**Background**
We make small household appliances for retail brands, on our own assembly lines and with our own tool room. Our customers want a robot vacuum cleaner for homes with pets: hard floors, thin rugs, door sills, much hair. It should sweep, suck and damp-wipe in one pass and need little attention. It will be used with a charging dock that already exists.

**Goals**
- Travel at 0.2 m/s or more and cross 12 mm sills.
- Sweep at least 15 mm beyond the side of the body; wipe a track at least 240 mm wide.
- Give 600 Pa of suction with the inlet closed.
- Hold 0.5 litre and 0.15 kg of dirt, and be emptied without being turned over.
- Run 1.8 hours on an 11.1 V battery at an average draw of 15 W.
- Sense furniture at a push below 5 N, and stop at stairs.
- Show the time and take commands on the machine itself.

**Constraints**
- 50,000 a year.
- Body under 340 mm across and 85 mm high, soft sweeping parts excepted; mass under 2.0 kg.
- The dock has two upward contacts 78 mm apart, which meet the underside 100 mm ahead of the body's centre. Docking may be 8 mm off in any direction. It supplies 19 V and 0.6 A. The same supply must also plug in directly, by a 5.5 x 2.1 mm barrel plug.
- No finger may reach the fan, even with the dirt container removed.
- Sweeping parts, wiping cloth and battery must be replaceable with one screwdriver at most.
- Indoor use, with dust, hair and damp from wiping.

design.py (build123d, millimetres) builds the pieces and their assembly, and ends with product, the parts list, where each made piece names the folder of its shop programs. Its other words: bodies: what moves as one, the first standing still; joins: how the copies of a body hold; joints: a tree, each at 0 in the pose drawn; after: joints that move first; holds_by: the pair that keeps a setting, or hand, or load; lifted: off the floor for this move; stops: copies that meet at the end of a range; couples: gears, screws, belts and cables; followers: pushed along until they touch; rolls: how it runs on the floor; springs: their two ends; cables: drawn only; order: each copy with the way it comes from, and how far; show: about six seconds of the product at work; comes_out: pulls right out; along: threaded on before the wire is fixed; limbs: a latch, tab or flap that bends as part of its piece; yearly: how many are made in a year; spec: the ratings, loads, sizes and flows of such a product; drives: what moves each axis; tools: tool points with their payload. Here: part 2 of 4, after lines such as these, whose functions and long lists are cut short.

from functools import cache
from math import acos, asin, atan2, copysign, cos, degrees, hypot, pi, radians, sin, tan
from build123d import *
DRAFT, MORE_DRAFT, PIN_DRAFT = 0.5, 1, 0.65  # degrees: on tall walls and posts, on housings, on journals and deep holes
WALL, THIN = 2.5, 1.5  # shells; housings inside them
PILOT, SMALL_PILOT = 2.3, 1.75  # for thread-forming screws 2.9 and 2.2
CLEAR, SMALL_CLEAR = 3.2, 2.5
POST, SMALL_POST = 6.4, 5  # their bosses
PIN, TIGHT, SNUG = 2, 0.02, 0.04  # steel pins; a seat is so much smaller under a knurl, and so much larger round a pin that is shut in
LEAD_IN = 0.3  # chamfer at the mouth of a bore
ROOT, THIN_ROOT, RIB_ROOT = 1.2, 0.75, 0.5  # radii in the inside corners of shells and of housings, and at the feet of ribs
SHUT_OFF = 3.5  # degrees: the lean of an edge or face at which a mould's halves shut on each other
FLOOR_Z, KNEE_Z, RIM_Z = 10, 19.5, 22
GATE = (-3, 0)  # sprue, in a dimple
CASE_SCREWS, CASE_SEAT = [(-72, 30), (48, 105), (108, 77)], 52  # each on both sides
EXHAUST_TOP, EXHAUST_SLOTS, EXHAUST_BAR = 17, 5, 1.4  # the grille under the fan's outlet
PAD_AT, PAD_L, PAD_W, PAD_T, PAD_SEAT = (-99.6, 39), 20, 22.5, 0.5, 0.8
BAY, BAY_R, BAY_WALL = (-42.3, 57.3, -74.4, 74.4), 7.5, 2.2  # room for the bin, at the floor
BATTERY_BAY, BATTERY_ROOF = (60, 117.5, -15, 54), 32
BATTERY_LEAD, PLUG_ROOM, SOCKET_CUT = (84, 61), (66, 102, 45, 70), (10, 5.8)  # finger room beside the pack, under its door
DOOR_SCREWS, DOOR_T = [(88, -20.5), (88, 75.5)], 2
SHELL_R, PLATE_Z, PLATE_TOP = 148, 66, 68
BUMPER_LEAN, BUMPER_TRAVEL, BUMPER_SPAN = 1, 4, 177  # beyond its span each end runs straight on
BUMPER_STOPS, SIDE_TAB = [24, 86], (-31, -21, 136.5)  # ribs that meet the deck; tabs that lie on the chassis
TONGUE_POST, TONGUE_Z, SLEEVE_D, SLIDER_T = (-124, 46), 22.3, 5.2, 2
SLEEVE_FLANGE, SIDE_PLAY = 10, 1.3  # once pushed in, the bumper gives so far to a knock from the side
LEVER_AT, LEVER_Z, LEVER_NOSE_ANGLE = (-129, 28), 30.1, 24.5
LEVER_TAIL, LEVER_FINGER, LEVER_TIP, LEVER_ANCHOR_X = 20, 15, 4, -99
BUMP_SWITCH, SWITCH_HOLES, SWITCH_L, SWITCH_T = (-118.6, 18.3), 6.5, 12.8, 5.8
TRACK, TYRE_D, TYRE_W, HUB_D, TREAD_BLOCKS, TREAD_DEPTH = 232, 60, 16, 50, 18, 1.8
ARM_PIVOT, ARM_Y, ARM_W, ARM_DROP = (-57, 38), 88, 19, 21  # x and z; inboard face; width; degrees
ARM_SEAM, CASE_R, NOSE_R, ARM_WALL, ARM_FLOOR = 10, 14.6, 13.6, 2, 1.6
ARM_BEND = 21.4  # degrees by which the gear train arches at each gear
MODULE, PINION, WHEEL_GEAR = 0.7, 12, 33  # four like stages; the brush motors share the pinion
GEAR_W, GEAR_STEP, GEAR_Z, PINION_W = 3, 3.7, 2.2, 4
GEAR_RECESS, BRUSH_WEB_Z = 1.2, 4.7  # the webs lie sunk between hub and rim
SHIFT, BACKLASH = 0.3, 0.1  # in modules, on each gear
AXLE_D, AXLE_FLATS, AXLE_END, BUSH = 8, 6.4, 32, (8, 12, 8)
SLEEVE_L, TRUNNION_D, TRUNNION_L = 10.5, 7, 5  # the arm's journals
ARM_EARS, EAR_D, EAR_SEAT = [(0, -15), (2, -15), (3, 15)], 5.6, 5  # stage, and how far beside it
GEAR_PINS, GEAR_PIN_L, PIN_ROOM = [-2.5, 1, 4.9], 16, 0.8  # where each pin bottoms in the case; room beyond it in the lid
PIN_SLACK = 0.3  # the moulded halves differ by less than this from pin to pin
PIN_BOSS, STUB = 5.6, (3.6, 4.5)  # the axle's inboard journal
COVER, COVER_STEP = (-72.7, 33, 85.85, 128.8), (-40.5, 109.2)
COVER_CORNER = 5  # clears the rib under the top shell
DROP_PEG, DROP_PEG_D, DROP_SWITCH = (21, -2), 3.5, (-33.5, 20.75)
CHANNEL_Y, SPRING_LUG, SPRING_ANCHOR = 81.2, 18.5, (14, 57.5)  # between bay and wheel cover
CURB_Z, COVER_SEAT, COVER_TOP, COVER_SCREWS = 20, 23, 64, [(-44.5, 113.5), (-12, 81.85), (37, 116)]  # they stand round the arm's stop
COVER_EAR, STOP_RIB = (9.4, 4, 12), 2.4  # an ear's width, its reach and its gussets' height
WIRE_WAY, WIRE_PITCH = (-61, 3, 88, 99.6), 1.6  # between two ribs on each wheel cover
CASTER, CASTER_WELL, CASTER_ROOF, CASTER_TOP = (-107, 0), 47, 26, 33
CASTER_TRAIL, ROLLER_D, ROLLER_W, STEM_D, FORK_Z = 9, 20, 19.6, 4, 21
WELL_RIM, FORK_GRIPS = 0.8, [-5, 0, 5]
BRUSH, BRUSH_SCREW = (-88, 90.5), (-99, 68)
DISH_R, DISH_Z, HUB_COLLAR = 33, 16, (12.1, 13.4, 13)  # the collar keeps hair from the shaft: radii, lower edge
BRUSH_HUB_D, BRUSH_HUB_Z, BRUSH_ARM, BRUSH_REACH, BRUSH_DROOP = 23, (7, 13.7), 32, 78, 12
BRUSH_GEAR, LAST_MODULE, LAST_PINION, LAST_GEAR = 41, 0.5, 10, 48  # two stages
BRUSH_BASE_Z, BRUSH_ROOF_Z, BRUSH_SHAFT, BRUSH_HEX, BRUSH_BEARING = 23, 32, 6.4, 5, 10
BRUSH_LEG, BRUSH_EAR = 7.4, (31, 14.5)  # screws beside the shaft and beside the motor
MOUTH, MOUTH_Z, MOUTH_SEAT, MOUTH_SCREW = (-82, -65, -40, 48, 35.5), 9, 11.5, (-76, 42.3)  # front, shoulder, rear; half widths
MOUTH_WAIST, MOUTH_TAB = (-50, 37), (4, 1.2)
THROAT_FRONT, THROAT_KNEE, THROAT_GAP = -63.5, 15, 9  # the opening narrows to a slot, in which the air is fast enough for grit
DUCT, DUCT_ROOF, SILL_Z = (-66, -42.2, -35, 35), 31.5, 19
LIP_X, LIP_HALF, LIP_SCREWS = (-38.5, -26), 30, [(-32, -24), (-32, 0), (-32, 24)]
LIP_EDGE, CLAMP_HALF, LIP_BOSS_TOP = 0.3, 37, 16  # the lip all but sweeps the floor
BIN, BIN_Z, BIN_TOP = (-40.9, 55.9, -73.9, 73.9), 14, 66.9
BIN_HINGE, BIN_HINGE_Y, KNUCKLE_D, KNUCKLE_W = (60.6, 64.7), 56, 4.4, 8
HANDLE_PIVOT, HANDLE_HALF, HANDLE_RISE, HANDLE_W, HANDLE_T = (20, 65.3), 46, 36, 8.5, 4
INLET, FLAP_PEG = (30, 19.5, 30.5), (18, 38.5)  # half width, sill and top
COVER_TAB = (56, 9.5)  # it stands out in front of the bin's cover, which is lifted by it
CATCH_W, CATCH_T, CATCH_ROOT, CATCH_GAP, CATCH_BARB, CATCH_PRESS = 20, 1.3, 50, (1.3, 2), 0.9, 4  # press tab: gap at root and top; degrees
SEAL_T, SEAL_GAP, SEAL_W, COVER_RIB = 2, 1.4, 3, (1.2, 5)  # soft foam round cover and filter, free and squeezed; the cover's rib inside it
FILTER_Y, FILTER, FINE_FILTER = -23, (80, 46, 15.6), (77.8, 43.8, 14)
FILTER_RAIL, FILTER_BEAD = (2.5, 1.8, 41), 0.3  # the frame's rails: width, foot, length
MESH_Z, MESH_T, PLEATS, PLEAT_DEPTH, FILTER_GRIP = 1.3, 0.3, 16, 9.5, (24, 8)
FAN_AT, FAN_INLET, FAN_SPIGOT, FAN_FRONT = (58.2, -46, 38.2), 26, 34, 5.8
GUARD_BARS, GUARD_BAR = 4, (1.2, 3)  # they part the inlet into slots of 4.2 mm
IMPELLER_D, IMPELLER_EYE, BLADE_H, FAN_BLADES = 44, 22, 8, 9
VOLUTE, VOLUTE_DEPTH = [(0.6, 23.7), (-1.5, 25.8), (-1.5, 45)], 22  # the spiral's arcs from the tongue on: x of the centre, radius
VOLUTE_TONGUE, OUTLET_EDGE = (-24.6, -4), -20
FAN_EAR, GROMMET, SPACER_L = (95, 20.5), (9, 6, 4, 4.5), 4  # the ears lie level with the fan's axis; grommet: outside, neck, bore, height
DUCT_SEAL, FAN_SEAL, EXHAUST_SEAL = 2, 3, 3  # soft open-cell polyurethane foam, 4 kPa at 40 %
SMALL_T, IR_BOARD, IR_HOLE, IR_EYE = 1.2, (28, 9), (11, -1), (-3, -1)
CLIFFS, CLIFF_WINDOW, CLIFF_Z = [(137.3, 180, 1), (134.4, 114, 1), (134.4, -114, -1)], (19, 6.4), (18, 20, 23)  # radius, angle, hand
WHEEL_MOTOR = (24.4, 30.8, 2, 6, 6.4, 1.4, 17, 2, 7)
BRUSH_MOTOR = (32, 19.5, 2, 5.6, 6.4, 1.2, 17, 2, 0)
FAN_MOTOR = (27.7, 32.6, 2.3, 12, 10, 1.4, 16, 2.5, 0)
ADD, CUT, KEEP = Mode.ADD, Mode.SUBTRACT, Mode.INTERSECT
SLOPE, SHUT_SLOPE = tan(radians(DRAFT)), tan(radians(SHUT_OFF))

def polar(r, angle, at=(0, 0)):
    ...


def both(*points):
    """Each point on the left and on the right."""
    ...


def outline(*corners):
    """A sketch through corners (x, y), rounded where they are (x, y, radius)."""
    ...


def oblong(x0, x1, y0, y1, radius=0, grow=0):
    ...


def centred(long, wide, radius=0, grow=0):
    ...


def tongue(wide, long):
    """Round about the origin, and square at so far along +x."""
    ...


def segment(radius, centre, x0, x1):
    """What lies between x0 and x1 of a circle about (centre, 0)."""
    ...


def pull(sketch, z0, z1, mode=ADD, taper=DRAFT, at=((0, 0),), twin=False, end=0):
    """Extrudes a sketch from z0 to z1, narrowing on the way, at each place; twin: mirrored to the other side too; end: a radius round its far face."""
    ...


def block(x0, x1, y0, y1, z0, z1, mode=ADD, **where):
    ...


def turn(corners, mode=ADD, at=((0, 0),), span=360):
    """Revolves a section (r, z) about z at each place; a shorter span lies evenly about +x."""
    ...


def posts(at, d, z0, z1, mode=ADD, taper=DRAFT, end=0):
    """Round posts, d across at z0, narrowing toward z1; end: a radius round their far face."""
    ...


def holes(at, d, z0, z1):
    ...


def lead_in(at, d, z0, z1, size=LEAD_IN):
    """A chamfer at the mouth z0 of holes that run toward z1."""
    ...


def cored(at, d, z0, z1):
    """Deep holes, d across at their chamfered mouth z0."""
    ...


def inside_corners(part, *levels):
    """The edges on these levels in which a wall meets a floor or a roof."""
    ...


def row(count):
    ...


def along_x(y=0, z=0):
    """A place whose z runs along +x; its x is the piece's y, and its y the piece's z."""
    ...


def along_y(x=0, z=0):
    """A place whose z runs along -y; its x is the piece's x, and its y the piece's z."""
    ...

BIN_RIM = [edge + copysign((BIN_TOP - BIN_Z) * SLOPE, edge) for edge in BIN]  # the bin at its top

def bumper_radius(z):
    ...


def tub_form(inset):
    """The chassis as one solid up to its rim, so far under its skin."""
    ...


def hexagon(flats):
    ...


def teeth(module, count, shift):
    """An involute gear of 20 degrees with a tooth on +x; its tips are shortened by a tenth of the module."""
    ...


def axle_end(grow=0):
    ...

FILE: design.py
def make_axle_gear():
    """The last gear with the wheel's axle, from the gear's inboard face."""
    end = AXLE_END - AXLE_Z
    with BuildPart() as gear:
        extrude(teeth(MODULE, WHEEL_GEAR, -SHIFT), GEAR_W)
        turn([(3.6, 0), (8.4, 0), (8.2, GEAR_RECESS), (3.8, GEAR_RECESS)], CUT)
        posts([(0, 0)], BUSH[1] - 2, GEAR_W, BUSH_Z - AXLE_Z - 0.2)  # thrust collar
        posts([(0, 0)], AXLE_D - 0.15, BUSH_Z - AXLE_Z - 0.2, HUB_Z - AXLE_Z, taper=PIN_DRAFT)
        pull(axle_end(), HUB_Z - AXLE_Z, end, taper=PIN_DRAFT)
        posts([(0, 0)], STUB[0], 0, -STUB[1], taper=PIN_DRAFT)
        cored([(0, 0)], PILOT, end, 4)
    return gear.part


def make_brush_gear():
    """From its pinion's lower face."""
    with BuildPart() as gear:
        extrude(teeth(LAST_MODULE, LAST_PINION, SHIFT), GEAR_W + 0.2)
        pull(teeth(MODULE, BRUSH_GEAR, -SHIFT), GEAR_W + 0.2, 2 * GEAR_W - 0.3, taper=0)
        turn([(3, 6), (11.6, 6), (11.4, BRUSH_WEB_Z), (3.2, BRUSH_WEB_Z)], CUT)
        holes([(0, 0)], PIN + 0.15, 0, 2 * GEAR_W)
        lead_in([(0, 0)], PIN + 0.15, 0, GEAR_W)
    return gear.part


def make_brush_shaft():
    low, top = BRUSH_HUB_Z
    with BuildPart() as gear:
        pull(teeth(LAST_MODULE, LAST_GEAR, -SHIFT), BRUSH_GEAR_Z, BRUSH_GEAR_Z + GEAR_W - 0.2, taper=0)
        turn([(4.2, BRUSH_GEAR_Z + GEAR_W), (9.8, BRUSH_GEAR_Z + GEAR_W), (9.6, BRUSH_GEAR_Z + 1.6), (4.4, BRUSH_GEAR_Z + 1.6)], CUT)
        posts([(0, 0)], BRUSH_SHAFT, BRUSH_GEAR_Z, top, taper=PIN_DRAFT)
        pull(hexagon(BRUSH_HEX), top, low + 3.2)
        cored([(0, 0)], SMALL_PILOT, low + 3.2, top + 3)
        posts([(0, 0)], 3, BRUSH_GEAR_Z + GEAR_W, top + 4.5, CUT, MORE_DRAFT)
    return gear.part


# ---------------------------------------------------------------- wheel arms: x to the rear from the pivot, y up, z outboard

STAGE = MODULE * (PINION + WHEEL_GEAR) / 2
ARM_LENGTH = STAGE * sin(radians(2 * ARM_BEND)) / sin(radians(ARM_BEND / 2))
STAGE_WAYS = [degrees(asin((TYRE_D / 2 - ARM_PIVOT[1]) / ARM_LENGTH)) + (1.5 - k) * ARM_BEND for k in range(4)]
SHAFTS = [(0, 0)]  # motor, three gears, axle
for way in STAGE_WAYS:
    SHAFTS.append(polar(STAGE, way, SHAFTS[-1]))
STAGE_MIDDLES = [polar(STAGE / 2, way, at) for way, at in zip(STAGE_WAYS, SHAFTS)]
EARS = [polar(beside, STAGE_WAYS[k] + 90, STAGE_MIDDLES[k]) for k, beside in ARM_EARS]
GEAR_ZS = [GEAR_Z + k * GEAR_STEP for k in range(4)]
AXLE_Z, BUSH_Z = GEAR_ZS[3], ARM_W - ARM_FLOOR
HUB_Z, WHEEL_Z = BUSH_Z + BUSH[2] + 1.3, TRACK / 2 - ARM_Y
JOURNAL_R, LUG_Z = NOSE_R - 0.2, CHANNEL_Y - ARM_Y
HUB_KEYS = [Rot(Z=a) for a in range(0, 360, 60)]


def dropped(point):
    """x and z of a point of the arm when the wheel hangs."""
    return polar(hypot(*point), degrees(atan2(point[1], point[0])) - ARM_DROP, ARM_PIVOT)


def gear_rooms(inset, z0, z1, mode=ADD, end=0):
    posts(SHAFTS[1:], 2 * (CASE_R - inset), z0, z1, mode, MORE_DRAFT, end)
    posts(SHAFTS[:1], 2 * (NOSE_R - inset), z0, z1, mode, MORE_DRAFT, end)


def arm_ears(z0, z1):
    for ear, (k, beside) in zip(EARS, ARM_EARS):
        pull(tongue(EAR_D, 7), z0, z1, taper=MORE_DRAFT, at=[Pos(*ear) * Rot(Z=STAGE_WAYS[k] + (90 if beside < 0 else -90))])


def pin_seat(at, d, bottom, mouth, slot=0, way=0):
    """It fits over its first 3 mm from the bottom, and opens from there to a chamfer; a slot is drawn out by so much in that direction."""
    r, out, place = d / 2, copysign(1, mouth - bottom), Pos(*at) * Rot(Z=way)
    opening = r + (abs(mouth - bottom) - 3) * tan(radians(PIN_DRAFT))
    side = [(r, bottom), (r, bottom + 3 * out), (opening, mouth - LEAD_IN * out), (opening + LEAD_IN, mouth)]
    if slot:
        pull(outline(*side, *[(-y, z) for y, z in side[::-1]]), -slot / 2, slot / 2, CUT, 0, [place * along_x()])
    turn([(0, bottom), *side, (0, mouth)], CUT, [place * Pos(x) for x in {-slot / 2, slot / 2}])


def spring_lug():
    """It stands on the motor's sleeve; the spring's hook lies in the notch."""
    return outline((-11.5, 6), (-9, 9.3), (-5.5, 11.8), (1, 12.8), (0, SPRING_LUG - 3), (0, SPRING_LUG + 3, 0.8), (-4, SPRING_LUG + 3, 0.8), (-4, SPRING_LUG + 1), (-3, SPRING_LUG), (-4, SPRING_LUG - 1))


def make_left_gearcase():
    can, _, _, _, boss, _, pitch, thread, _ = WHEEL_MOTOR
    with BuildPart() as case:
        gear_rooms(0, ARM_SEAM, 0)
        arm_ears(ARM_SEAM, EAR_SEAT)
        gear_rooms(ARM_WALL / 2 + 0.05, ARM_SEAM, ARM_SEAM + 1.2)  # stepped joint
        gear_rooms(ARM_WALL, ARM_SEAM + 1.2, ARM_FLOOR, CUT, THIN_ROOT)
        for shaft, z, pin_z in zip(SHAFTS[1:], GEAR_ZS, GEAR_PINS):
            posts([shaft], PIN_BOSS, ARM_FLOOR, z - 0.2, taper=MORE_DRAFT)
            if pin_z < 1:
                posts([shaft], PIN_BOSS, 0, pin_z - 1.2, taper=MORE_DRAFT)
            pin_seat(shaft, PIN - TIGHT, pin_z, z - 0.2)
        posts(SHAFTS[4:], STUB[0] + 3.2, ARM_FLOOR, AXLE_Z - 0.2, taper=MORE_DRAFT)
        cored(SHAFTS[4:], STUB[0] + 0.2, AXLE_Z - 0.2, ARM_FLOOR)
        posts([(0, 0)], 2 * JOURNAL_R, 0, -SLEEVE_L, taper=PIN_DRAFT)  # holds the motor, and is the arm's inner journal
        pull(spring_lug(), LUG_Z - 1.5, LUG_Z + 1.5, taper=0)
        posts([(0, 0)], can + 0.3, -SLEEVE_L, 0, CUT, PIN_DRAFT, THIN_ROOT)  # the can's own corner is rounder
        lead_in([(0, 0)], can + 0.3, -SLEEVE_L, 0)
        posts([DROP_PEG], DROP_PEG_D, 0, LUG_Z - 2, taper=MORE_DRAFT)
        holes([(0, 0)], boss + 0.1, 0, ARM_FLOOR)
        holes([polar(side * pitch / 2, STAGE_WAYS[0] + 90) for side in (-1, 1)], thread + 0.3, 0, ARM_FLOOR)
        cored(EARS, SMALL_CLEAR + 0.1, EAR_SEAT, ARM_SEAM)
    return case.part


def make_left_gearcase_lid():
    """The last pin, which bears most, sets it in a round seat; the middle one lies in a slot that points there, and the first is clear all round."""
    seats = [(PIN + PIN_SLACK, 0), (PIN + SNUG, PIN_SLACK), (PIN + SNUG, 0)]
    with BuildPart() as lid:
        gear_rooms(0, ARM_SEAM, ARM_W)
        arm_ears(ARM_SEAM, BUSH_Z)
        gear_rooms(ARM_WALL, ARM_SEAM, BUSH_Z, CUT, THIN_ROOT)
        gear_rooms(ARM_WALL / 2 - 0.03, ARM_SEAM, ARM_SEAM + 1.3, CUT)
        for shaft, z, pin_z, (d, slot) in zip(SHAFTS[1:4], GEAR_ZS, GEAR_PINS, seats):
            mouth, bottom = z + GEAR_W + GEAR_STEP + 0.5, pin_z + GEAR_PIN_L + PIN_ROOM
            posts([shaft], PIN_BOSS, BUSH_Z, mouth, taper=MORE_DRAFT)
            if bottom > ARM_W:
                posts([shaft], PIN_BOSS, ARM_W, bottom + 1.2, taper=MORE_DRAFT)
            pin_seat(shaft, d, bottom, mouth, slot, STAGE_WAYS[2])
        posts(SHAFTS[4:], BUSH[1] + 3.6, ARM_W, HUB_Z - 0.3, taper=MORE_DRAFT)
        cored(SHAFTS[4:], BUSH[1] + 0.3, BUSH_Z, BUSH_Z + BUSH[2])
        block(BUSH[1] / 2 - 0.04, BUSH[1] / 2 + 1, -0.4, 0.4, BUSH_Z + 2.5, BUSH_Z + BUSH[2], at=[Pos(*SHAFTS[4]) * key for key in HUB_KEYS])  # crush ribs hold the bush
        holes(SHAFTS[4:], AXLE_D + 0.8, BUSH_Z, HUB_Z)
        posts([(0, 0)], TRUNNION_D, ARM_W, ARM_W + TRUNNION_L, taper=PIN_DRAFT)
        posts([(0, 0)], TRUNNION_D - 3.4, BUSH_Z, ARM_W + TRUNNION_L - THIN, CUT, MORE_DRAFT)
        cored(EARS, SMALL_PILOT, ARM_SEAM, BUSH_Z - 1.2)
    return lid.part


def mirrored(part):
    with BuildPart() as other:
        add(part)
        mirror(about=Plane.XZ, mode=Mode.REPLACE)
    return other.part


def make_right_gearcase():
    return mirrored(make_left_gearcase())


def make_right_gearcase_lid():
    return mirrored(make_left_gearcase_lid())


def make_wheel_hub():
    r, half, web = HUB_D / 2, TYRE_W / 2, AXLE_END - WHEEL_Z
    with BuildPart() as hub:
        turn([(r - 1.6, -half), (r - 0.11, -half), (r, web), (r - 0.04, half), (r - 1.6, half), (r - 1.7, web + THIN), (0, web + THIN), (0, web), (r - 1.75, web)])
        posts([(0, 0)], AXLE_D + 4, web, HUB_Z - WHEEL_Z)
        fillet(inside_corners(hub, web, web + THIN), THIN_ROOT)
        pull(oblong(r - 1, r + 0.8, -1, 1), web, 1 - half, at=HUB_KEYS)  # keys for the tyre
        pull(oblong(4.5, r - 1, -0.6, 0.6), web + THIN, half - 0.5, at=HUB_KEYS)
        pull(axle_end(0.06), HUB_Z - WHEEL_Z, web, CUT, PIN_DRAFT)
        lead_in([(0, 0)], AXLE_FLATS, HUB_Z - WHEEL_Z, web, 1)
        holes([(0, 0)], CLEAR, 0, half)
    return hub.part


def make_tyre():
    r, half, pitch = TYRE_D / 2, TYRE_W / 2, 360 / TREAD_BLOCKS
    lug = outline((r - TREAD_DEPTH - 0.5, -3.3), (r + 0.1, -2.7), (r + 0.1, 2.7), (r - TREAD_DEPTH - 0.5, 3.3))
    with BuildPart() as tyre:
        posts([(0, 0)], TYRE_D - 2 * TREAD_DEPTH, -half, half, taper=0)
        for row, end in enumerate((-half, half)):  # two staggered rows of blocks
            pull(lug, 0, end, taper=0, at=[Rot(Z=(k + row / 2) * pitch - 90) for k in range(TREAD_BLOCKS)])
        turn([(0, -half), (r - 0.8, -half), (r, 0.8 - half), (r, half - 0.8), (r - 0.8, half), (0, half)], KEEP)
        holes([(0, 0)], HUB_D * 0.976, -half, half)
        block(0, HUB_D / 2 + 0.8, -1, 1, -half, half, CUT, at=HUB_KEYS)
    return tyre.part


COVER_EARS = [Pos(*at) * Rot(Z=way) for at, way in zip(COVER_SCREWS, (0, 90, 180))]
STOP_X, STOP_Z = ARM_PIVOT[0] + SHAFTS[3][0], ARM_PIVOT[1] + SHAFTS[3][1] + CASE_R  # the arm's crest nearest to the axle
TAB_KEEPER = (SIDE_TAB[0] - 2, SIDE_TAB[1] + BUMPER_TRAVEL + 1, COVER[3] - 1.2, SIDE_TAB[2] + 3.5, TONGUE_Z + SLIDER_T + 0.3)  # a lug's plan and underside
SWITCH_KEEPER = (DROP_SWITCH[0] + 2, DROP_SWITCH[0] + SWITCH_L / 2, CHANNEL_Y + 1.9, COVER[2] + 0.6, DROP_SWITCH[1] + 5.2)


def cover_plan(inset):
    _, _, inner, outer = COVER
    step_x, step_y = COVER_STEP
    return outline((-80, inner + inset), (40, inner + inset), (40, outer - inset), (step_x + inset, outer - inset, COVER_CORNER - inset), (step_x + inset, step_y - inset, THIN_ROOT + inset), (-80, step_y - inset))


def cover_form(inset):
    """The right wheel cover as one solid."""
    front, rear, top, lean = COVER[0] + inset, COVER[1] - inset, COVER_TOP - inset, (COVER_TOP - CURB_Z) * SLOPE
    with BuildPart() as form:
        pull(outline((front, CURB_Z), (rear, CURB_Z), (rear - lean, top, 30 - inset), (front + lean, top, 16 - inset)), -130, -80, taper=0, at=[along_y()])
        pull(cover_plan(inset), CURB_Z, COVER_TOP + 1, KEEP)
        fillet(form.faces().sort_by(Axis.Z)[-1].edges().filter_by(Axis.X), THIN_ROOT + THIN - inset)  # the radius runs on down both ends
    return form.part


def journal_arch(r, low):
    """A slot that is open downward and round on top, about a journal's axis."""
    foot = r + 2 * SLOPE * low
    return outline((-foot, -low), (foot, -low), (r, r, r - 0.05), (-r, r, r - 0.05))


def cover_openings():
    """For the arm's two journals, its drop peg and the boss of its first pin."""
    x, z = ARM_PIVOT
    with BuildPart() as openings:
        pull(journal_arch(JOURNAL_R + 0.15, z - CURB_Z), -ARM_Y, -80, taper=0, at=[along_y(x, z)])
        pull(outline((x, CURB_Z), (x + DROP_PEG[0] + 4, CURB_Z), (x + DROP_PEG[0] + 3.5, z + 10.5, 8), (x, z + 10.5)), -ARM_Y, -80, taper=0, at=[along_y()])
        pull(journal_arch(TRUNNION_D / 2 + 0.15, z - CURB_Z), -112, -ARM_Y - ARM_W, taper=0, at=[along_y(x, z)])
    return openings.part


def cover_ear():
    """A foot between two gussets, about its screw; the cover's wall stands along +x."""
    wide, reach, high = COVER_EAR
    with BuildPart() as ear:
        pull(oblong(-POST / 2, reach + 1.2, -wide / 2, wide / 2), CURB_Z, COVER_SEAT + high)
        pull(centred(20, wide - 2 * THIN + 0.2), COVER_SEAT + high, COVER_SEAT, CUT)
        pull(outline((-POST / 2, COVER_SEAT + 1), (reach + 0.5, COVER_SEAT + high), (-POST / 2, COVER_SEAT + high)), -wide, wide, CUT, 0, [along_y()])
    return ear.part


def make_right_wheel_cover():
    front, rear, inner, outer = WIRE_WAY
    ribs = [(STOP_X + end * STOP_RIB, 0) for end in (-1, 1)]
    with BuildPart() as stop:  # the robot's weight rests on two ribs, which arch over the tyre
        pull(oblong(-STOP_RIB / 2, STOP_RIB / 2, COVER[2] + 1, COVER[3] - 1), COVER_TOP - THIN, STOP_Z - 0.05, at=ribs)
        holes([along_y(ARM_PIVOT[0] + SHAFTS[4][0], TYRE_D / 2)], TYRE_D + 3, -ARM_Y - ARM_W, -COVER[3])
    with BuildPart() as cover:
        add(cover_form(0))
        add([place * cover_ear() for place in COVER_EARS])
        pull(oblong(*TAB_KEEPER[:4], 1), TAB_KEEPER[4], TAB_KEEPER[4] + 3)  # holds the bumper's end down
        pull(oblong(*SWITCH_KEEPER[:4]), SWITCH_KEEPER[4], SWITCH_KEEPER[4] + 2)  # keeps the drop switch in its slot
        # Ribs on its crown meet the top shell: they take a load from above past the screws, and fence the wires off from the spring
        pull(oblong(front, rear, inner - 1.4, inner), COVER_TOP - 3, PLATE_Z)
        pull(oblong(front, rear, outer, outer + 1.4), COVER_TOP - 1, PLATE_Z)
        pull(oblong(-STOP_RIB / 2, STOP_RIB / 2, outer + 0.5, COVER[3] - 0.6), COVER_TOP - 2, PLATE_Z, at=ribs)
        add(cover_form(THIN), mode=CUT)
        add(cover_openings(), mode=CUT)
        add(stop.part)
        holes(COVER_SCREWS, CLEAR, CURB_Z, COVER_SEAT)
    return cover.part


def make_left_wheel_cover():
    return mirrored(make_right_wheel_cover())


# ---------------------------------------------------------------- brush drives: x from the brush to the motor

BRUSH_IDLER = (LAST_MODULE * (LAST_PINION + LAST_GEAR) / 2, 0)
BRUSH_DRIVER = (BRUSH_IDLER[0] + MODULE * (PINION + BRUSH_GEAR) / 2, 0)
BRUSH_WAY = degrees(atan2(BRUSH_SCREW[1] - BRUSH[1], BRUSH_SCREW[0] - BRUSH[0]))
BRUSH_LEGS = [*both((0, BRUSH_LEG)), (hypot(BRUSH_SCREW[0] - BRUSH[0], BRUSH_SCREW[1] - BRUSH[1]), 0)]
BRUSH_SEAM, BRUSH_GEAR_Z, BRUSH_PIN_Z = BRUSH_BASE_Z + THIN, BRUSH_BASE_Z + THIN + 0.8, BRUSH_BASE_Z - 0.4
FELT_T, DRIVER_ROOM = 1.5, 11.2


def brush_place(side):
    return Pos(BRUSH[0], side * BRUSH[1]) * Rot(Z=side * BRUSH_WAY)


def brush_rooms(grow, z0, z1, mode=ADD, end=0):
    for at, r in (((0, 0), LAST_MODULE * LAST_GEAR / 2 + 1), (BRUSH_IDLER, MODULE * BRUSH_GEAR / 2 + 1.9), (BRUSH_DRIVER, DRIVER_ROOM)):
        posts([at], 2 * (r + grow), z0, z1, mode, MORE_DRAFT, end)


def make_brush_base():
    with BuildPart() as base:
        brush_rooms(THIN, BRUSH_SEAM, BRUSH_BASE_Z)
        posts(both(BRUSH_EAR), SMALL_POST + 0.4, BRUSH_SEAM, BRUSH_BASE_Z)
        brush_rooms(-0.1, BRUSH_SEAM, BRUSH_GEAR_Z - 0.2)  # the case sits round this step
        posts([(0, 0)], BRUSH_BEARING, BRUSH_BASE_Z, BRUSH_HUB_Z[1] + FELT_T, taper=PIN_DRAFT)
        posts(BRUSH_LEGS, SMALL_POST + 0.6, BRUSH_BASE_Z, DISH_Z + WALL, taper=MORE_DRAFT)
        posts([BRUSH_IDLER], SMALL_POST, BRUSH_BASE_Z, BRUSH_PIN_Z - 1.2)
        cored([(0, 0)], BRUSH_SHAFT + 0.2, BRUSH_GEAR_Z - 0.2, BRUSH_HUB_Z[1])
        holes([BRUSH_IDLER], PIN + SNUG, BRUSH_PIN_Z, BRUSH_ROOF_Z)
        lead_in([BRUSH_IDLER], PIN + SNUG, BRUSH_GEAR_Z - 0.2, BRUSH_PIN_Z)
        cored(BRUSH_LEGS, SMALL_PILOT, DISH_Z + WALL, BRUSH_BASE_Z + 0.8)
        holes(both(BRUSH_EAR), SMALL_CLEAR, DISH_Z, BRUSH_SEAM)
    return base.part


def make_brush_case():
    _, _, _, _, boss, _, pitch, thread, _ = BRUSH_MOTOR
    with BuildPart() as case:
        brush_rooms(THIN, BRUSH_SEAM, BRUSH_ROOF_Z + THIN, end=THIN)
        posts(both(BRUSH_EAR), SMALL_POST + 0.4, BRUSH_SEAM, BRUSH_ROOF_Z, taper=MORE_DRAFT)
        brush_rooms(0, BRUSH_SEAM, BRUSH_ROOF_Z, CUT, THIN_ROOT)
        posts([BRUSH_IDLER], SMALL_POST, BRUSH_ROOF_Z, BRUSH_ROOF_Z - 0.8)
        holes([BRUSH_IDLER], PIN + SNUG, BRUSH_SEAM, BRUSH_PIN_Z + 10.2)
        lead_in([BRUSH_IDLER], PIN + SNUG, BRUSH_ROOF_Z - 0.8, BRUSH_ROOF_Z)
        holes([BRUSH_DRIVER], boss + 0.1, BRUSH_ROOF_Z, BRUSH_ROOF_Z + THIN)
        holes(both((BRUSH_DRIVER[0], pitch / 2)), thread + 0.3, BRUSH_ROOF_Z, BRUSH_ROOF_Z + THIN)
        cored(both(BRUSH_EAR), SMALL_PILOT, BRUSH_SEAM, BRUSH_ROOF_Z - 1.2)
    return case.part


# ---------------------------------------------------------------- caster, about its stem

AXLE_L, CLIP_Z, CLIP_RING, CLIP_GROOVE = 28, CASTER_TOP + 0.2, (3, 0.8), (3.2, 1)  # an O-ring in a groove keeps the caster in, until it is pulled out for cleaning


def fork_form(inset):
    """A dome, less the pocket for the roller; its hollow leaves a seat for each end of the axle."""
    r, top = CASTER_WELL / 2 - 1, FORK_Z + 2
    with BuildPart() as form:
        turn([(0, 6 + inset), (16 - inset / 2, 6 + inset, 7 - inset), (r - inset, top - 2.5 + inset / 4), (r - inset, top), (0, top)])
        pull(oblong(-30, 4.5, -ROLLER_W / 2 - 0.4, ROLLER_W / 2 + 0.4, 2, inset), 5, FORK_Z + inset * 4 / 3, CUT)
        if inset:
            pull(centred(PIN, 40, 0, inset), 5, ROLLER_D / 2 + PIN / 2 + inset, CUT, at=[(-CASTER_TRAIL, 0)])
    return form.part


def make_caster_fork():
    with BuildPart() as fork:
        add(fork_form(0))
        add(fork_form(THIN), mode=CUT)
        posts([(0, 0)], 8, FORK_Z, CASTER_ROOF)  # bears under the well's roof
        holes([(0, 0)], STEM_D - 0.08, FORK_Z, CASTER_ROOF)
        lead_in([(0, 0)], STEM_D - 0.08, FORK_Z, CASTER_ROOF)
        pull(oblong(7.5, 15, -0.6, 0.6, 0.5), 6, 6.5, CUT, 0, [(0, y) for y in FORK_GRIPS])
        holes([along_y(-CASTER_TRAIL, ROLLER_D / 2)], PIN - TIGHT, -20, 20)
    return fork.part


def make_caster_roller():
    r, half = ROLLER_D / 2, ROLLER_W / 2
    with BuildPart() as roller:
        turn([(0, -half), (r - 2, -half, 1), (r + 0.5, 0, 16), (r - 2, half, 1), (0, half)])
        for end in (-1, 1):
            turn([(2.8, end * half), (r - 3.8, end * half), (r - 4, end), (3, end)], CUT)
            cored([(0, 0)], PIN + 0.42, end * half, 0)
    return roller.part


def stem_profile():
    """As headed, before its groove is rolled."""
    return [(0, FORK_Z - 1.4), (3.5, FORK_Z - 1.4), (3.5, FORK_Z), (STEM_D / 2, FORK_Z), (STEM_D / 2, CLIP_Z + 2.1), (STEM_D / 2 - 0.4, CLIP_Z + 2.5), (0, CLIP_Z + 2.5)]


def make_caster_stem():
    root, wide = CLIP_GROOVE
    with BuildPart() as stem:
        turn(stem_profile())
        turn([(root / 2, CLIP_Z), (STEM_D, CLIP_Z), (STEM_D, CLIP_Z + wide), (root / 2, CLIP_Z + wide)], CUT)
    return stem.part


# ---------------------------------------------------------------- bumper arms

NOSE = polar(bumper_radius(LEVER_Z + SLIDER_T) - WALL - LEVER_TIP / 2, 180 - LEVER_NOSE_ANGLE)


def make_bumper_arm():
    """The nose lies on the bumper, the tail takes the spring, the finger trips the switch."""
    nose = (NOSE[0] - LEVER_AT[0], NOSE[1] - LEVER_AT[1])
    with BuildSketch() as plan:
        Circle(SLEEVE_D / 2 + 1.8)
        for tip, wide in ((nose, LEVER_TIP), ((0, -LEVER_TAIL), LEVER_TIP), ((LEVER_FINGER, 0), LEVER_TIP - 1.6)):
            SlotCenterPoint((tip[0] / 2, tip[1] / 2), tip, wide)
        with Locations((LEVER_FINGER, 0)):
            Circle(LEVER_TIP / 2)
    with BuildPart() as arm:
        extrude(plan.sketch, SLIDER_T / 2, both=True)
        holes([(0, 0)], SLEEVE_D + 0.2, -SLIDER_T, SLIDER_T)
        holes([(0, -LEVER_TAIL)], 1.4, -SLIDER_T, SLIDER_T)
    return arm.part


SLEEVE_H = SLIDER_T + 0.25 + 1.2


def make_sleeve():
    neck = SLIDER_T + 0.25
    with BuildPart() as sleeve:
        turn([(CLEAR / 2 - 0.05, 0), (SLEEVE_D / 2, 0), (SLEEVE_D / 2, neck), (SLEEVE_FLANGE / 2, neck), (SLEEVE_FLANGE / 2, SLEEVE_H), (CLEAR / 2 - 0.05, SLEEVE_H)])
    return sleeve.part


# ---------------------------------------------------------------- mouth and lip

def mouth_outline(grow=0):
    front, shoulder, rear, wide, narrow = MOUTH
    half = [(front - grow, wide + grow, 5 + grow), (shoulder + grow / 3, wide + grow, 14 + grow), (MOUTH_WAIST[0] + grow / 3, MOUTH_WAIST[1] + grow, 14 - grow), (rear + grow, narrow + grow * 0.9, 1 + grow)]
    return outline(*half, *[(x, -y, r) for x, y, r in half[::-1]])

THROAT_REAR = DUCT[1] - 0.1 - THIN


def throat(grow=0):
    """The passage from the floor to the bin's inlet: a ramp in front, then an upright slot that bends to the rear."""
    rear, top, slot = THROAT_REAR + grow, DUCT_ROOF - 0.3 - THIN + grow, THROAT_REAR - THROAT_GAP - grow
    side = outline((THROAT_FRONT - 2 * grow, MOUTH_Z), (rear, MOUTH_Z), (rear - 0.25, top), (slot + 0.3, top, 7 + grow), (slot, THROAT_KNEE + 0.55 * grow, 6 - grow))
    with BuildPart() as passage:
        pull(side, -40, 40, taper=0, at=[along_y()])
        pull(centred(200, 65 + 2 * grow), MOUTH_Z, DUCT_ROOF, KEEP, 3)
    return passage.part


def throat_outlet():
    """Over the sill the scoop is open toward the bin; the opening leans for the mould's shut-off."""
    with BuildPart() as outlet:
        pull(oblong(THROAT_REAR - 1.2, MOUTH[2], -40, 40), DUCT_ROOF + 1, SILL_Z, taper=SHUT_OFF)
    return outlet.part


def make_mouth():
    wide, proud = MOUTH_TAB
    with BuildPart() as mouth:
        pull(mouth_outline(), MOUTH_Z, MOUTH_SEAT, taper=0)
        fillet(mouth.faces().sort_by(Axis.Z)[0].edges(), 0.6)
        add(throat(THIN))
        add([throat(), throat_outlet()], mode=CUT)
        pull(outline((-71, MOUTH_Z), (-60, MOUTH_Z), (-60, MOUTH_Z + 1.6)), -32, 32, CUT, 0, [along_y()])  # lead-in
        pull(oblong(MOUTH[0] - proud, MOUTH[0] + 1, -wide / 2, wide / 2, 0.8), MOUTH_Z, FLOOR_Z, taper=0)  # tab and notch for a fingernail
        pull(oblong(MOUTH[0] + 1.5, MOUTH[0] + 5, -wide / 2, wide / 2, 1.5), MOUTH_Z, MOUTH_Z + 1, CUT, 0)
        holes(both(MOUTH_SCREW), 4.8, MOUTH_Z, MOUTH_Z + 1)
        holes(both(MOUTH_SCREW), SMALL_CLEAR, MOUTH_Z, MOUTH_SEAT)
    return mouth.part


LIP_Z, SUNK_SCREW = MOUTH_SEAT - 0.9, (2.2, 6.5, 3.8)  # lip and clamp are let into the floor, level with the mouth; the screws: thread, length, head
LIP_SPIGOT, LIP_SEAT = 4.6, LIP_Z + 0.15  # the clamp seats on spigots, and squeezes the lip by so much


def make_floor_lip():
    front, rear = LIP_X
    with BuildPart() as lip:
        pull(outline((front, MOUTH_SEAT), (front + 0.2, LIP_EDGE), (front + 1, LIP_EDGE), (front + 1.2, LIP_Z), (rear, LIP_Z), (rear, MOUTH_SEAT)), -LIP_HALF, LIP_HALF, taper=0, at=[along_y()])
        holes(LIP_SCREWS, LIP_SPIGOT + 0.2, LIP_Z, MOUTH_SEAT)
    return lip.part


def make_lip_clamp():
    """The lip folds back over its bevelled front edge."""
    front, head = LIP_X[0] + 1.6, SUNK_SCREW[2] / 2 + 0.1
    with BuildPart() as clamp:
        pull(oblong(front, LIP_X[1], -CLAMP_HALF, CLAMP_HALF, 2), LIP_SEAT, MOUTH_Z, taper=4)
        pull(outline((front - 0.2, MOUTH_Z), (front + 2.4, MOUTH_Z), (front - 0.2, MOUTH_Z + 0.9)), -CLAMP_HALF, CLAMP_HALF, CUT, 0, [along_y()])
        turn([(0, MOUTH_Z), (head, MOUTH_Z), (head, MOUTH_Z + 0.1), (0, MOUTH_Z + 0.1 + head)], CUT, LIP_SCREWS)
        holes(LIP_SCREWS, SMALL_CLEAR, MOUTH_Z, LIP_SEAT)
    return clamp.part


# ---------------------------------------------------------------- dust bin

def bin_wall(face, z):
    """x of the bin's outer face, 0 in front and 1 behind, at that height."""
    return BIN[face] + (2 * face - 1) * (z - BIN_Z) * SLOPE


def bin_form(inset):
    with BuildPart() as form:
        pull(oblong(*BIN, BAY_R - 0.5, (BIN_TOP - BIN_Z) * SLOPE - inset), BIN_TOP, BIN_Z + inset)
    return form.part


def knuckle(reach, top):
    """Side view of a hinge knuckle, about its pin."""
    r = KNUCKLE_D / 2
    return outline((-reach, -r, 0 if reach > r else r - 0.05), (r, -r, r - 0.05), (r, top, r - 0.05), (-reach, top))


def bin_ports(reach=9):
    """What the side cores form: in front, behind, and on the right."""
    half, sill, top = INLET
    with BuildPart() as front:
        pull(oblong(-half, half, sill, top, 2), BIN[0] - reach, BIN[0] + THIN + 0.3, taper=0, at=[along_x()])
        posts([along_x(y, FLAP_PEG[1]) for y in (-FLAP_PEG[0], FLAP_PEG[0])], 2.4, BIN[0] - reach, BIN[0] + THIN + 0.3, taper=0)
    with BuildPart() as rear:
        posts([along_x(*FAN_AT[1:])], FAN_INLET + 2, BIN[1] - THIN - 0.3, BIN[1] + reach, taper=0)
    with BuildPart() as side:
        posts([along_y(*BIN_HINGE)], PIN - TIGHT, -BIN_HINGE_Y + KNUCKLE_W, -BIN[3] - reach, taper=0)
    return front.part, rear.part, side.part


COVER_Z, SEAL_Z = BIN_TOP + THIN, BIN_TOP - SEAL_GAP
CATCH_FOOT, CATCH_X = bin_wall(0, CATCH_ROOT) - CATCH_GAP[0], BIN_RIM[0] - CATCH_GAP[1] - CATCH_T  # its inner face at the root; its outer face under the barb
RAIL_FACE = SEAL_GAP + FILTER_RAIL[1]  # at the floor, from the rear wall


def bin_catch():
    """A press tab on the front wall; its barb stands over the cover's tab."""
    wall, tip = bin_wall(0, CATCH_ROOT) + 0.5, CATCH_X - CATCH_BARB
    with BuildPart() as tab:
        pull(outline((wall, CATCH_ROOT - 5), (wall, CATCH_ROOT), (CATCH_FOOT, CATCH_ROOT, RIB_ROOT), (CATCH_X + CATCH_T, COVER_Z), (CATCH_X + CATCH_T - 0.1, COVER_Z + 1.5), (CATCH_X + 0.1, COVER_Z + 1.5),
                     (tip, COVER_Z + 0.4), (tip, COVER_Z), (CATCH_X, COVER_Z), (CATCH_FOOT - CATCH_T - 0.1, CATCH_ROOT - 1)), -CATCH_W, CATCH_W, taper=0, at=[along_y()])
        pull(centred(200, CATCH_W), COVER_Z + 1.5, CATCH_ROOT - 5, KEEP)
    return tab.part


def filter_guides():
    """Each has a groove for a rail of the frame, and a bead that keeps the rail down; put in back to front, the rails land on their tops."""
    wide, high, deep = FILTER
    floor, wall = BIN_Z + THIN, bin_wall(1, BIN_Z + THIN) - THIN
    edge, groove, face = wide / 2 + 0.15, wide / 2 + FILTER_RAIL[0] + 0.15, wall - RAIL_FACE
    guide = [(wall + 2, groove), (wall + 2, groove + 2), (face - 2, groove + 2), (face - 2, edge + 2, THIN_ROOT), (wall - deep, edge + 2), (wall - deep, edge), (face, edge), (face, groove)]
    over = floor + FILTER_RAIL[2]
    bead = outline((-0.3, over - 0.4), (FILTER_BEAD, over + 0.2), (FILTER_BEAD, over + 0.7), (-0.3, over + 2.7))
    back = outline((0.02, 0), (3, 0), (3, high), (0.02 + high * SLOPE, high))  # it lies in the rear wall, into which they run in a radius
    with BuildPart() as guides:
        pull(back, BIN[2], BIN[3], taper=0, at=[along_y(wall, floor)])
        for hand in (-1, 1):
            pull(outline(*[(x, FILTER_Y + hand * y, *bend) for x, y, *bend in guide]), floor, floor + high)
        fillet([edge for edge in guides.edges().filter_by_position(Axis.X, wall, wall + 1) if edge.is_interior], RIB_ROOT)
        for hand in (-1, 1):
            pull(bead, -FILTER_Y - hand * (edge + 0.6), -FILTER_Y - hand * (groove + 0.6), taper=0, at=[along_y(face - FILTER_RAIL[2] * SLOPE)])
        add(bin_form(THIN / 2), mode=KEEP)
    return guides.part


def make_bin():
    front, rear, side = bin_ports()
    with BuildPart() as box:
        add(bin_form(0))
        fillet(box.faces().sort_by(Axis.Z)[0].edges(), 2)
        for y in (BIN_HINGE_Y - KNUCKLE_W / 2 - 3, BIN_HINGE_Y + KNUCKLE_W / 2 + 0.2):
            pull(knuckle(5.1, KNUCKLE_D / 2), y, y + 2.8, taper=0, at=[along_y(*BIN_HINGE)], twin=True)
        add(bin_form(THIN), mode=CUT)
        fillet(inside_corners(box, BIN_Z + THIN), THIN_ROOT)
        pull(oblong(*BIN_RIM, BAY_R, 0.3), SEAL_Z, BIN_TOP, CUT, 0)  # room for the cover's seal
        add([filter_guides(), bin_catch()])
        posts(LIP_SCREWS, SMALL_POST + 5.4, BIN_Z + THIN, LIP_BOSS_TOP + 0.3 + THIN, taper=20)  # dimples over the lip's screws
        posts(LIP_SCREWS, SMALL_POST + 3.4, BIN_Z, LIP_BOSS_TOP + 0.3, CUT, 20)
        add([front, rear, side, side.mirror(Plane.XZ)], mode=CUT)
    return box.part


def bin_rim(inset):
    return oblong(*BIN, BAY_R - 0.5, (BIN_TOP - BIN_Z) * SLOPE - inset)


def handle_arc():
    """Radius of the handle's outer edge, and the x of its centre."""
    r = (HANDLE_HALF ** 2 + HANDLE_RISE ** 2) / (2 * HANDLE_RISE)
    return r, HANDLE_PIVOT[0] - HANDLE_RISE + r


def handle_recess(grow):
    """The handle lies in the front part; upright, it meets that part's rear wall."""
    r, centre = handle_arc()
    with BuildSketch() as plan:
        add(segment(r + 0.8 + grow, centre, -100, HANDLE_PIVOT[0] + HANDLE_T / 2 + 0.1 + grow))
        with Locations((HANDLE_PIVOT[0] - 2, 0)):
            Circle(31 + grow)
        fillet(plan.vertices().group_by(Axis.Y)[0] + plan.vertices().group_by(Axis.Y)[-1], 1 + grow)
        fillet([v for v in plan.vertices() if 25 < abs(v.Y) < 35], 3.5 - grow)
    with BuildPart() as recess:
        pull(plan.sketch, COVER_Z, HANDLE_PIVOT[1] - HANDLE_T / 2 - 0.1 - grow, taper=MORE_DRAFT, end=THIN_ROOT + grow)
    return recess.part


def make_bin_cover():
    x, z = HANDLE_PIVOT
    (thick, deep), (wide, long) = COVER_RIB, COVER_TAB
    with BuildPart() as rib:  # it stiffens the cover, and the seal lies round it
        pull(bin_rim(SEAL_W), BIN_TOP, BIN_TOP - deep)
        pull(bin_rim(SEAL_W + thick - 0.05), BIN_TOP - deep, BIN_TOP, CUT)
    with BuildPart() as cover:
        pull(bin_rim(0), BIN_TOP, COVER_Z, taper=0)
        pull(oblong(BIN_RIM[0] - long, BIN[0] + 5, -wide / 2, wide / 2, 3), BIN_TOP, COVER_Z, taper=0)
        add([handle_recess(THIN), rib.part])
        fillet(inside_corners(cover, BIN_TOP), THIN_ROOT)
        pull(oblong(x - 2.2, x + 2.2, HANDLE_HALF, HANDLE_HALF + 4), BIN_TOP, z - 2.1, twin=True)  # bearings for the handle's pins
        add(handle_recess(0), mode=CUT)
        pull(knuckle(KNUCKLE_D / 2, COVER_Z - BIN_HINGE[1]), BIN_HINGE_Y - KNUCKLE_W / 2, BIN_HINGE_Y + KNUCKLE_W / 2, taper=0, at=[along_y(*BIN_HINGE)], twin=True)
        block(BIN[1], BIN_HINGE[0], BIN_HINGE_Y - KNUCKLE_W / 2, BIN_HINGE_Y + KNUCKLE_W / 2, BIN_TOP, COVER_Z, twin=True)
        block(BIN[1], BIN_HINGE[0] - 2.4, BIN_HINGE_Y - 7, BIN_HINGE_Y + 7, BIN_TOP, COVER_Z, twin=True)
        pull(oblong(CATCH_X - 0.1, BIN_RIM[0] - 0.1, -CATCH_W / 2 - 0.5, CATCH_W / 2 + 0.5), BIN_TOP, COVER_Z, CUT, 0)  # window for the catch
        pull(outline((-0.7, 0), (0.1, 0), (0.1, 0.8)), -CATCH_W / 2 - 0.5, CATCH_W / 2 + 0.5, CUT, 0, [along_y(CATCH_X - 0.1, BIN_TOP)])  # its lead-in
        holes([along_y(*BIN_HINGE)], PIN + 0.25, -70, 70)
        for side in (-1, 1):
            holes([along_y(x, z)], PIN - TIGHT, side * HANDLE_HALF, side * (HANDLE_HALF + 5))
            holes([along_y(x, z)], PIN + 0.4, side * (HANDLE_HALF + 5), side * BIN[3])  # the pins are put in through the rib
    return cover.part


def make_cover_seal():
    with BuildPart() as seal:
        extrude(bin_rim(-0.1), SEAL_T)
        extrude(bin_rim(SEAL_W), SEAL_T, mode=CUT)
    return seal.part


def make_bin_handle():
    """It lies flat, about its pivots."""
    r, centre = handle_arc()
    half = HANDLE_T / 2 - 0.15
    with BuildPart() as handle:
        turn([(r - HANDLE_W, -half, 1.4), (r, -half, 1.4), (r, half, 1.4), (r - HANDLE_W, half, 1.4)], at=[Pos(centre - HANDLE_PIVOT[0]) * Rot(Z=180)], span=180)
        block(-2, 30, -60, 60, -5, 5, CUT)
        pull(tongue(HANDLE_T, 2.5), HANDLE_HALF - HANDLE_W - 1.8, HANDLE_HALF - 0.4, taper=0, at=[along_y() * Rot(Z=180)], twin=True)
        for side in (-1, 1):
            holes([along_y()], PIN + 0.15, side * (HANDLE_HALF - 4.5), side * 50)
    return handle.part


def make_bin_flap():
    """Hangs inside the inlet on two barbed pegs; z runs into the bin from the wall."""
    half, sill, _ = INLET
    with BuildPart() as flap:
        pull(oblong(-half - 1.5, half + 1.5, sill - 1.5 - FLAP_PEG[1], 2.5, 1.5), 0, 0.7, taper=0)
        turn([(0, 0), (1.25, 0), (1.25, -THIN), (1.6, -THIN), (0.9, -THIN - 1), (0, -THIN - 1)], at=[(-FLAP_PEG[0], 0), (FLAP_PEG[0], 0)])
    return flap.part


def make_filter_frame():
    """Its grid faces the dust; z runs to the bin's rear wall. Its two rails are wedges, which press its seal on that wall."""
    wide, high, deep = FILTER
    (out, foot, long), (grip, reach) = FILTER_RAIL, FILTER_GRIP
    low, head = -high / 2, foot + 2 * long * SLOPE
    rail = outline((low, deep), (low, deep - foot + 0.7), (low + 2, deep - foot), (low + long - 0.4, deep - head), (low + long, deep - head + 0.4), (low + long, deep))
    with BuildPart() as frame:
        pull(centred(wide, high, 2), deep, 0)
        pull(rail, -wide / 2 - out, wide / 2 + out, taper=0, at=[along_x()])
        pull(centred(wide, high, 2, -1.3), deep, MESH_Z, CUT)
        pull(centred(22.5, 18.5, 1), 0, MESH_Z, CUT, 0, [(x, y) for x in (-25, 0, 25) for y in (-10.4, 10.4)])
        pull(oblong(-grip / 2, grip / 2, high / 2 - 2.4, high / 2 - 1), 0, -reach)  # a finger lifts it by this ledge
    return frame.part


def make_filter_seal():
    with BuildPart() as seal:
        extrude(centred(*FILTER[:2], 2, -0.1), SEAL_T)
        extrude(centred(*FILTER[:2], 0, -0.1 - SEAL_W), SEAL_T, mode=CUT)
    return seal.part


def duct_seal_outline(grow):
    return oblong(DUCT[2], DUCT[3], SILL_Z, DUCT_ROOF, 1.5, grow)


def make_duct_seal():
    with BuildPart() as seal:
        extrude(duct_seal_outline(SEAL_W), DUCT_SEAL)
        extrude(duct_seal_outline(0), DUCT_SEAL, mode=CUT)
    return seal.part


def make_fan_seal():
    with BuildPart() as seal:
        posts([(0, 0)], FAN_SPIGOT, 0, FAN_SEAL, taper=0)
        holes([(0, 0)], FAN_INLET + 2, 0, FAN_SEAL)
    return seal.part


# ---------------------------------------------------------------- fan: z runs rearward from its inlet, y up

BLADE_Z = FAN_FRONT + THIN + 0.6
IMPELLER_Z = (BLADE_Z, BLADE_Z + BLADE_H, BLADE_Z + BLADE_H + 1.4)  # blade tips; the disc's two faces
FAN_WALL, FAN_MOTOR_Z = 2, IMPELLER_Z[2] + 4.8  # the cup that the motor is screwed into
FAN_PLATE_Z, OUTLET_Y = FAN_FRONT + THIN + VOLUTE_DEPTH, VOLUTE[1][1] - VOLUTE[2][1]
OUTLET_X = VOLUTE[2][0] - VOLUTE[2][1]  # the outlet's far edge


def volute(grow):
    """The spiral runs under the impeller and over it, then widens and turns down on the left."""
    with BuildSketch() as plan:
        for (x, r), y, quarter in zip(VOLUTE, (0, 0, OUTLET_Y), ((-50, 50, -50, 0), (0, 50, 0, 50), (-50, 0, 0, 50))):
            with BuildSketch(mode=Mode.PRIVATE) as arc:
                Circle(r + grow)
                add(oblong(*quarter), mode=KEEP)
            add(Pos(x, y) * arc.sketch)
    return plan.sketch


def volute_room(beyond=3):
    """What the air fills: a tongue parts the spiral's start from the outlet."""
    (x, r), (tip_x, tip_y) = VOLUTE[0], VOLUTE_TONGUE
    with BuildSketch() as wall:
        add(outline((tip_x, tip_y), (OUTLET_EDGE, OUTLET_Y), (0, OUTLET_Y), (0, tip_y)))
        with Locations((x, 0)):
            Circle(r, mode=CUT)
    with BuildSketch() as plan:
        add(volute(0))
        add(wall.sketch, mode=CUT)
        add(oblong(OUTLET_X, OUTLET_EDGE, OUTLET_Y - beyond, OUTLET_Y))
    return plan.sketch


def make_fan_scroll():
    thick, deep = GUARD_BAR
    inside, pitch, r = FAN_FRONT + THIN, (FAN_INLET + thick) / (GUARD_BARS + 1), FAN_INLET / 2
    with BuildPart() as guard:  # the bin leaves the inlet open when it is taken out: no finger passes these bars
        pull(centred(thick, FAN_SPIGOT), 0, deep, taper=0, at=[(k * pitch, 0) for k in row(GUARD_BARS)])
        posts([(0, 0)], FAN_INLET + 3, 0, deep, KEEP, 0)
    with BuildPart() as scroll:
        pull(volute(THIN), FAN_PLATE_Z, FAN_FRONT, taper=PIN_DRAFT)
        pull(volute_room(), FAN_PLATE_Z, inside, CUT, PIN_DRAFT)
        posts([(0, 0)], FAN_SPIGOT, FAN_FRONT, 0, taper=MORE_DRAFT)
        fillet(inside_corners(scroll, FAN_FRONT, inside), THIN_ROOT)
        turn([(0, 0), (r + 1, 0), (r, deep), (r + 0.1, inside), (0, inside)], CUT)
        add(guard.part)
    return scroll.part


def make_fan_plate():
    """The motor lies in a cup; round the cup, behind the impeller, the air gathers on its way to the outlet."""
    can, _, _, _, boss, _, pitch, thread, _ = FAN_MOTOR
    seat, r, back = FAN_EAR[0] - FAN_AT[0], GROMMET[1] / 2, FAN_PLATE_Z + THIN
    slot = outline((-r, seat - r, r - 0.1), (r, seat - r, r - 0.1), (r + 0.1, seat + 6), (-r - 0.1, seat + 6))
    with BuildPart() as plate:
        pull(volute(THIN), FAN_PLATE_Z, back, taper=0)
        block(0, FAN_EAR[1] + 6, -3, 3, FAN_PLATE_Z, back)
        pull(volute_room(0.01), FAN_PLATE_Z, FAN_PLATE_Z - 0.5, taper=0)  # locates the scroll; the ridge that melts in the ultrasonic weld is left off
        posts([(0, 0)], can + 0.8 + 2 * THIN, FAN_PLATE_Z, FAN_MOTOR_Z - FAN_WALL, taper=MORE_DRAFT)
        pull(centred(12, THIN + 0.12), back, seat + 5, at=[(-FAN_EAR[1], 0), (FAN_EAR[1], 0)])
        posts([(0, 0)], can + 0.8, back, FAN_MOTOR_Z, CUT, MORE_DRAFT)
        fillet(inside_corners(plate, FAN_PLATE_Z - 0.5, FAN_MOTOR_Z), THIN_ROOT)
        fillet(plate.faces().sort_by(Axis.Z)[0].edges(), THIN_ROOT + THIN)
        pull(slot, -2, 2, CUT, 0, [along_y(x) for x in (-FAN_EAR[1], FAN_EAR[1])])
        holes([(0, 0)], boss + 0.1, 0, FAN_MOTOR_Z)
        lead_in([(0, 0)], boss + 0.1, FAN_MOTOR_Z, 0)
        holes(both((0, pitch / 2)), thread + 0.3, 0, FAN_MOTOR_Z)
    return plate.part


def make_impeller():
    """It is pressed on until the shaft's end meets the bottom of its bore."""
    tips, face, back = IMPELLER_Z
    r, eye, bottom = IMPELLER_D / 2, IMPELLER_EYE / 2, FAN_MOTOR_Z - FAN_MOTOR[3]
    with BuildSketch() as blade:  # curved backward
        with BuildLine():
            ThreePointArc(polar(eye, 0), polar((eye + r) / 2, -22), polar(r - 0.6, -36))
        trace(line_width=1.3)
    with BuildPart() as impeller:
        turn([(0, bottom - 1.2), (2.5, bottom - 1.2, 1), (2.9, face - 1.5), (4.5, face), (r, face), (r, back), (0, back)])
        pull(blade.sketch, face, tips, taper=MORE_DRAFT, at=[Rot(Z=k * 360 / FAN_BLADES) for k in range(FAN_BLADES)])
        holes([(0, 0)], FAN_MOTOR[2] - TIGHT, bottom, back)
        lead_in([(0, 0)], FAN_MOTOR[2] - TIGHT, back, bottom)
    return impeller.part


EXHAUST = (FAN_AT[0] + FAN_FRONT + THIN, FAN_AT[0] + FAN_PLATE_Z, FAN_AT[1] + OUTLET_X, FAN_AT[1] + OUTLET_EDGE)  # the outlet, seen from above


def make_exhaust_seal():
    with BuildPart() as seal:
        extrude(oblong(*EXHAUST, 1, SEAL_W - 0.4), EXHAUST_SEAL)
        extrude(oblong(*EXHAUST, 1, -0.4), EXHAUST_SEAL, mode=CUT)
    return seal.part


# ---------------------------------------------------------------- chassis and what closes it

CLIFF_PLACES = [Rot(Z=angle) * Pos(r) * Rot(Z=90 * hand) for r, angle, hand in CLIFFS]
CLIFF_SCREWS = [place * Pos(IR_HOLE[0] - IR_EYE[0]) for place in CLIFF_PLACES]
FAN_SCREWS = [(FAN_EAR[0], FAN_AT[1] + side * FAN_EAR[1]) for side in (-1, 1)]
BRUSH_SCREWS = [brush_place(side) * Pos(*leg) for side in (-1, 1) for leg in BRUSH_LEGS]
GROMMET_Z = FAN_AT[2] - GROMMET[3] / 2
PAD_TABS = [(PAD_AT[0] + end * (PAD_L / 2 + PAD_T), PAD_AT[1]) for end in (-1, 1)]
WELL_FOOT, WELL_TOP = FLOOR_Z - 1, CASTER_ROOF + WALL
SWITCH_SCREWS = both((BUMP_SWITCH[0] + SWITCH_HOLES / 2, BUMP_SWITCH[1]))
BRUSH_SEAT = DISH_Z + 0.5


def door_outline(grow=0):
    x0, x1, y0, y1 = BATTERY_BAY
    (x, near), (_, far) = DOOR_SCREWS
    with BuildSketch() as plan:
        add(oblong(x0, x1, y0, y1, 3, grow))
        add(oblong(*PLUG_ROOM, 3, grow))
        add(oblong(x - 8, x + 8, near - 4, far + 4, 3, grow))
    return plan.sketch


@cache
def tall_wells(grow):
    """For the caster, the exhaust and the case screws."""
    with BuildPart() as wells:
        posts([CASTER], CASTER_WELL + 2 * grow, WELL_FOOT, CASTER_ROOF + grow, end=0 if grow else ROOT)
        pull(oblong(*EXHAUST, 1, grow), WELL_FOOT, EXHAUST_TOP - WALL + grow)
        posts(both(*CASE_SCREWS), 7 + 1.5 * grow, WELL_FOOT, CASE_SEAT + grow)
    return wells.part


@cache
def battery_well(grow):
    """With the finger room beside it; its walls are the thin ones."""
    thin = grow * THIN / WALL
    with BuildPart() as well:
        for room in (BATTERY_BAY, PLUG_ROOM):
            pull(oblong(*room, 3, thin), WELL_FOOT, BATTERY_ROOF + thin, end=0 if grow else THIN_ROOT)
    return well.part


def duct_well(grow):
    """It opens into the bin's bay; its sides and that opening lean, since the mould's halves shut there."""
    front, rear, half, top = DUCT[0] - grow, DUCT[1], DUCT[3] + grow, DUCT_ROOF + grow
    slight, lean = (top - WELL_FOOT) * SLOPE, (top - WELL_FOOT) * SHUT_SLOPE
    side = outline((front, WELL_FOOT), (rear if grow else rear - slight + lean, WELL_FOOT), (rear - slight, top), (front + slight, top))
    section = outline((-half, WELL_FOOT), (half, WELL_FOOT), (half - lean, top), (lean - half, top))
    with BuildPart() as duct:
        pull(side, -50, 50, taper=0, at=[along_y()])
        pull(section, front - 5, rear + 5, KEEP, 0, [along_x()])
        fillet(duct.faces().sort_by(Axis.Z)[-1].edges().sort_by(Axis.X)[:-1], ROOT + grow)
    return duct.part


@cache
def tub_wells(grow):
    """All that is hollow from below, grown by so much."""
    low, dish = WELL_FOOT, DISH_Z + grow
    with BuildPart() as wells:
        add([tall_wells(grow), battery_well(grow), duct_well(grow)])
        turn([(0, low), (DISH_R + 2 + 2.4 * grow, low), (DISH_R - 13 + grow / 4, dish, 10 + grow), (0, dish)], at=both(BRUSH))
        posts(both(BRUSH_SCREW), 7.5 + 2 * grow, low, dish)
        pull(mouth_outline(0.2 + grow), low, MOUTH_SEAT + grow, taper=0)
        pull(oblong(LIP_X[0], LIP_X[1], -CLAMP_HALF, CLAMP_HALF, 2, 0.2 + grow), low, MOUTH_SEAT + grow, taper=0)
        pull(oblong(DOOR_SCREWS[0][0] - 8, DOOR_SCREWS[0][0] + 8, DOOR_SCREWS[0][1] - 4, DOOR_SCREWS[1][1] + 4, 3, grow), low, FLOOR_Z + DOOR_T + grow, taper=0)
        pull(centred(*CLIFF_WINDOW, 1, 0.25 + grow * 0.7), low, CLIFF_Z[1], at=CLIFF_PLACES)
        turn([(0, low), (16 + 3 * grow, low), (6 + grow / 2, FLOOR_Z + 1.2 + grow), (0, FLOOR_Z + 1.2 + grow)], at=[GATE])
    return wells.part


def under_tub(inset):
    """All that lies under the tub, or beside it."""
    with BuildPart() as under:
        block(-180, 180, -180, 180, 0, RIM_Z)
        add(tub_form(inset), mode=CUT)
    return under.part


def bay_notches():
    """For the fan's spigot, the bin's hinges and its catch."""
    with BuildPart() as pocket:
        pull(oblong(CATCH_X - 0.4, BAY[0] + 1, -CATCH_W / 2 - 1, CATCH_W / 2 + 1), PLATE_Z, DUCT_ROOF + SEAL_W + 1)
        pull(outline((0, DUCT_ROOF + SEAL_W + 1), (-4, DUCT_ROOF + SEAL_W + 8), (-4, DUCT_ROOF)), -CATCH_W, CATCH_W, CUT, 0, [along_y(BAY[0])])  # the bin's seal rides over this ramp
    with BuildPart() as notches:
        pull(journal_arch(FAN_SPIGOT / 2 + 0.3, PLATE_Z - FAN_AT[2]), BAY[1] - 1, BAY[1] + 2.6, taper=0, at=[along_x(*FAN_AT[1:]) * Rot(Z=180)])
        pull(oblong(BAY[1] - 1, BAY[1] + 2.6, BIN_HINGE_Y - 8, BIN_HINGE_Y + 8), PLATE_Z, BIN_HINGE[1] - 3.2)
        add(pocket.part)
    return notches.part
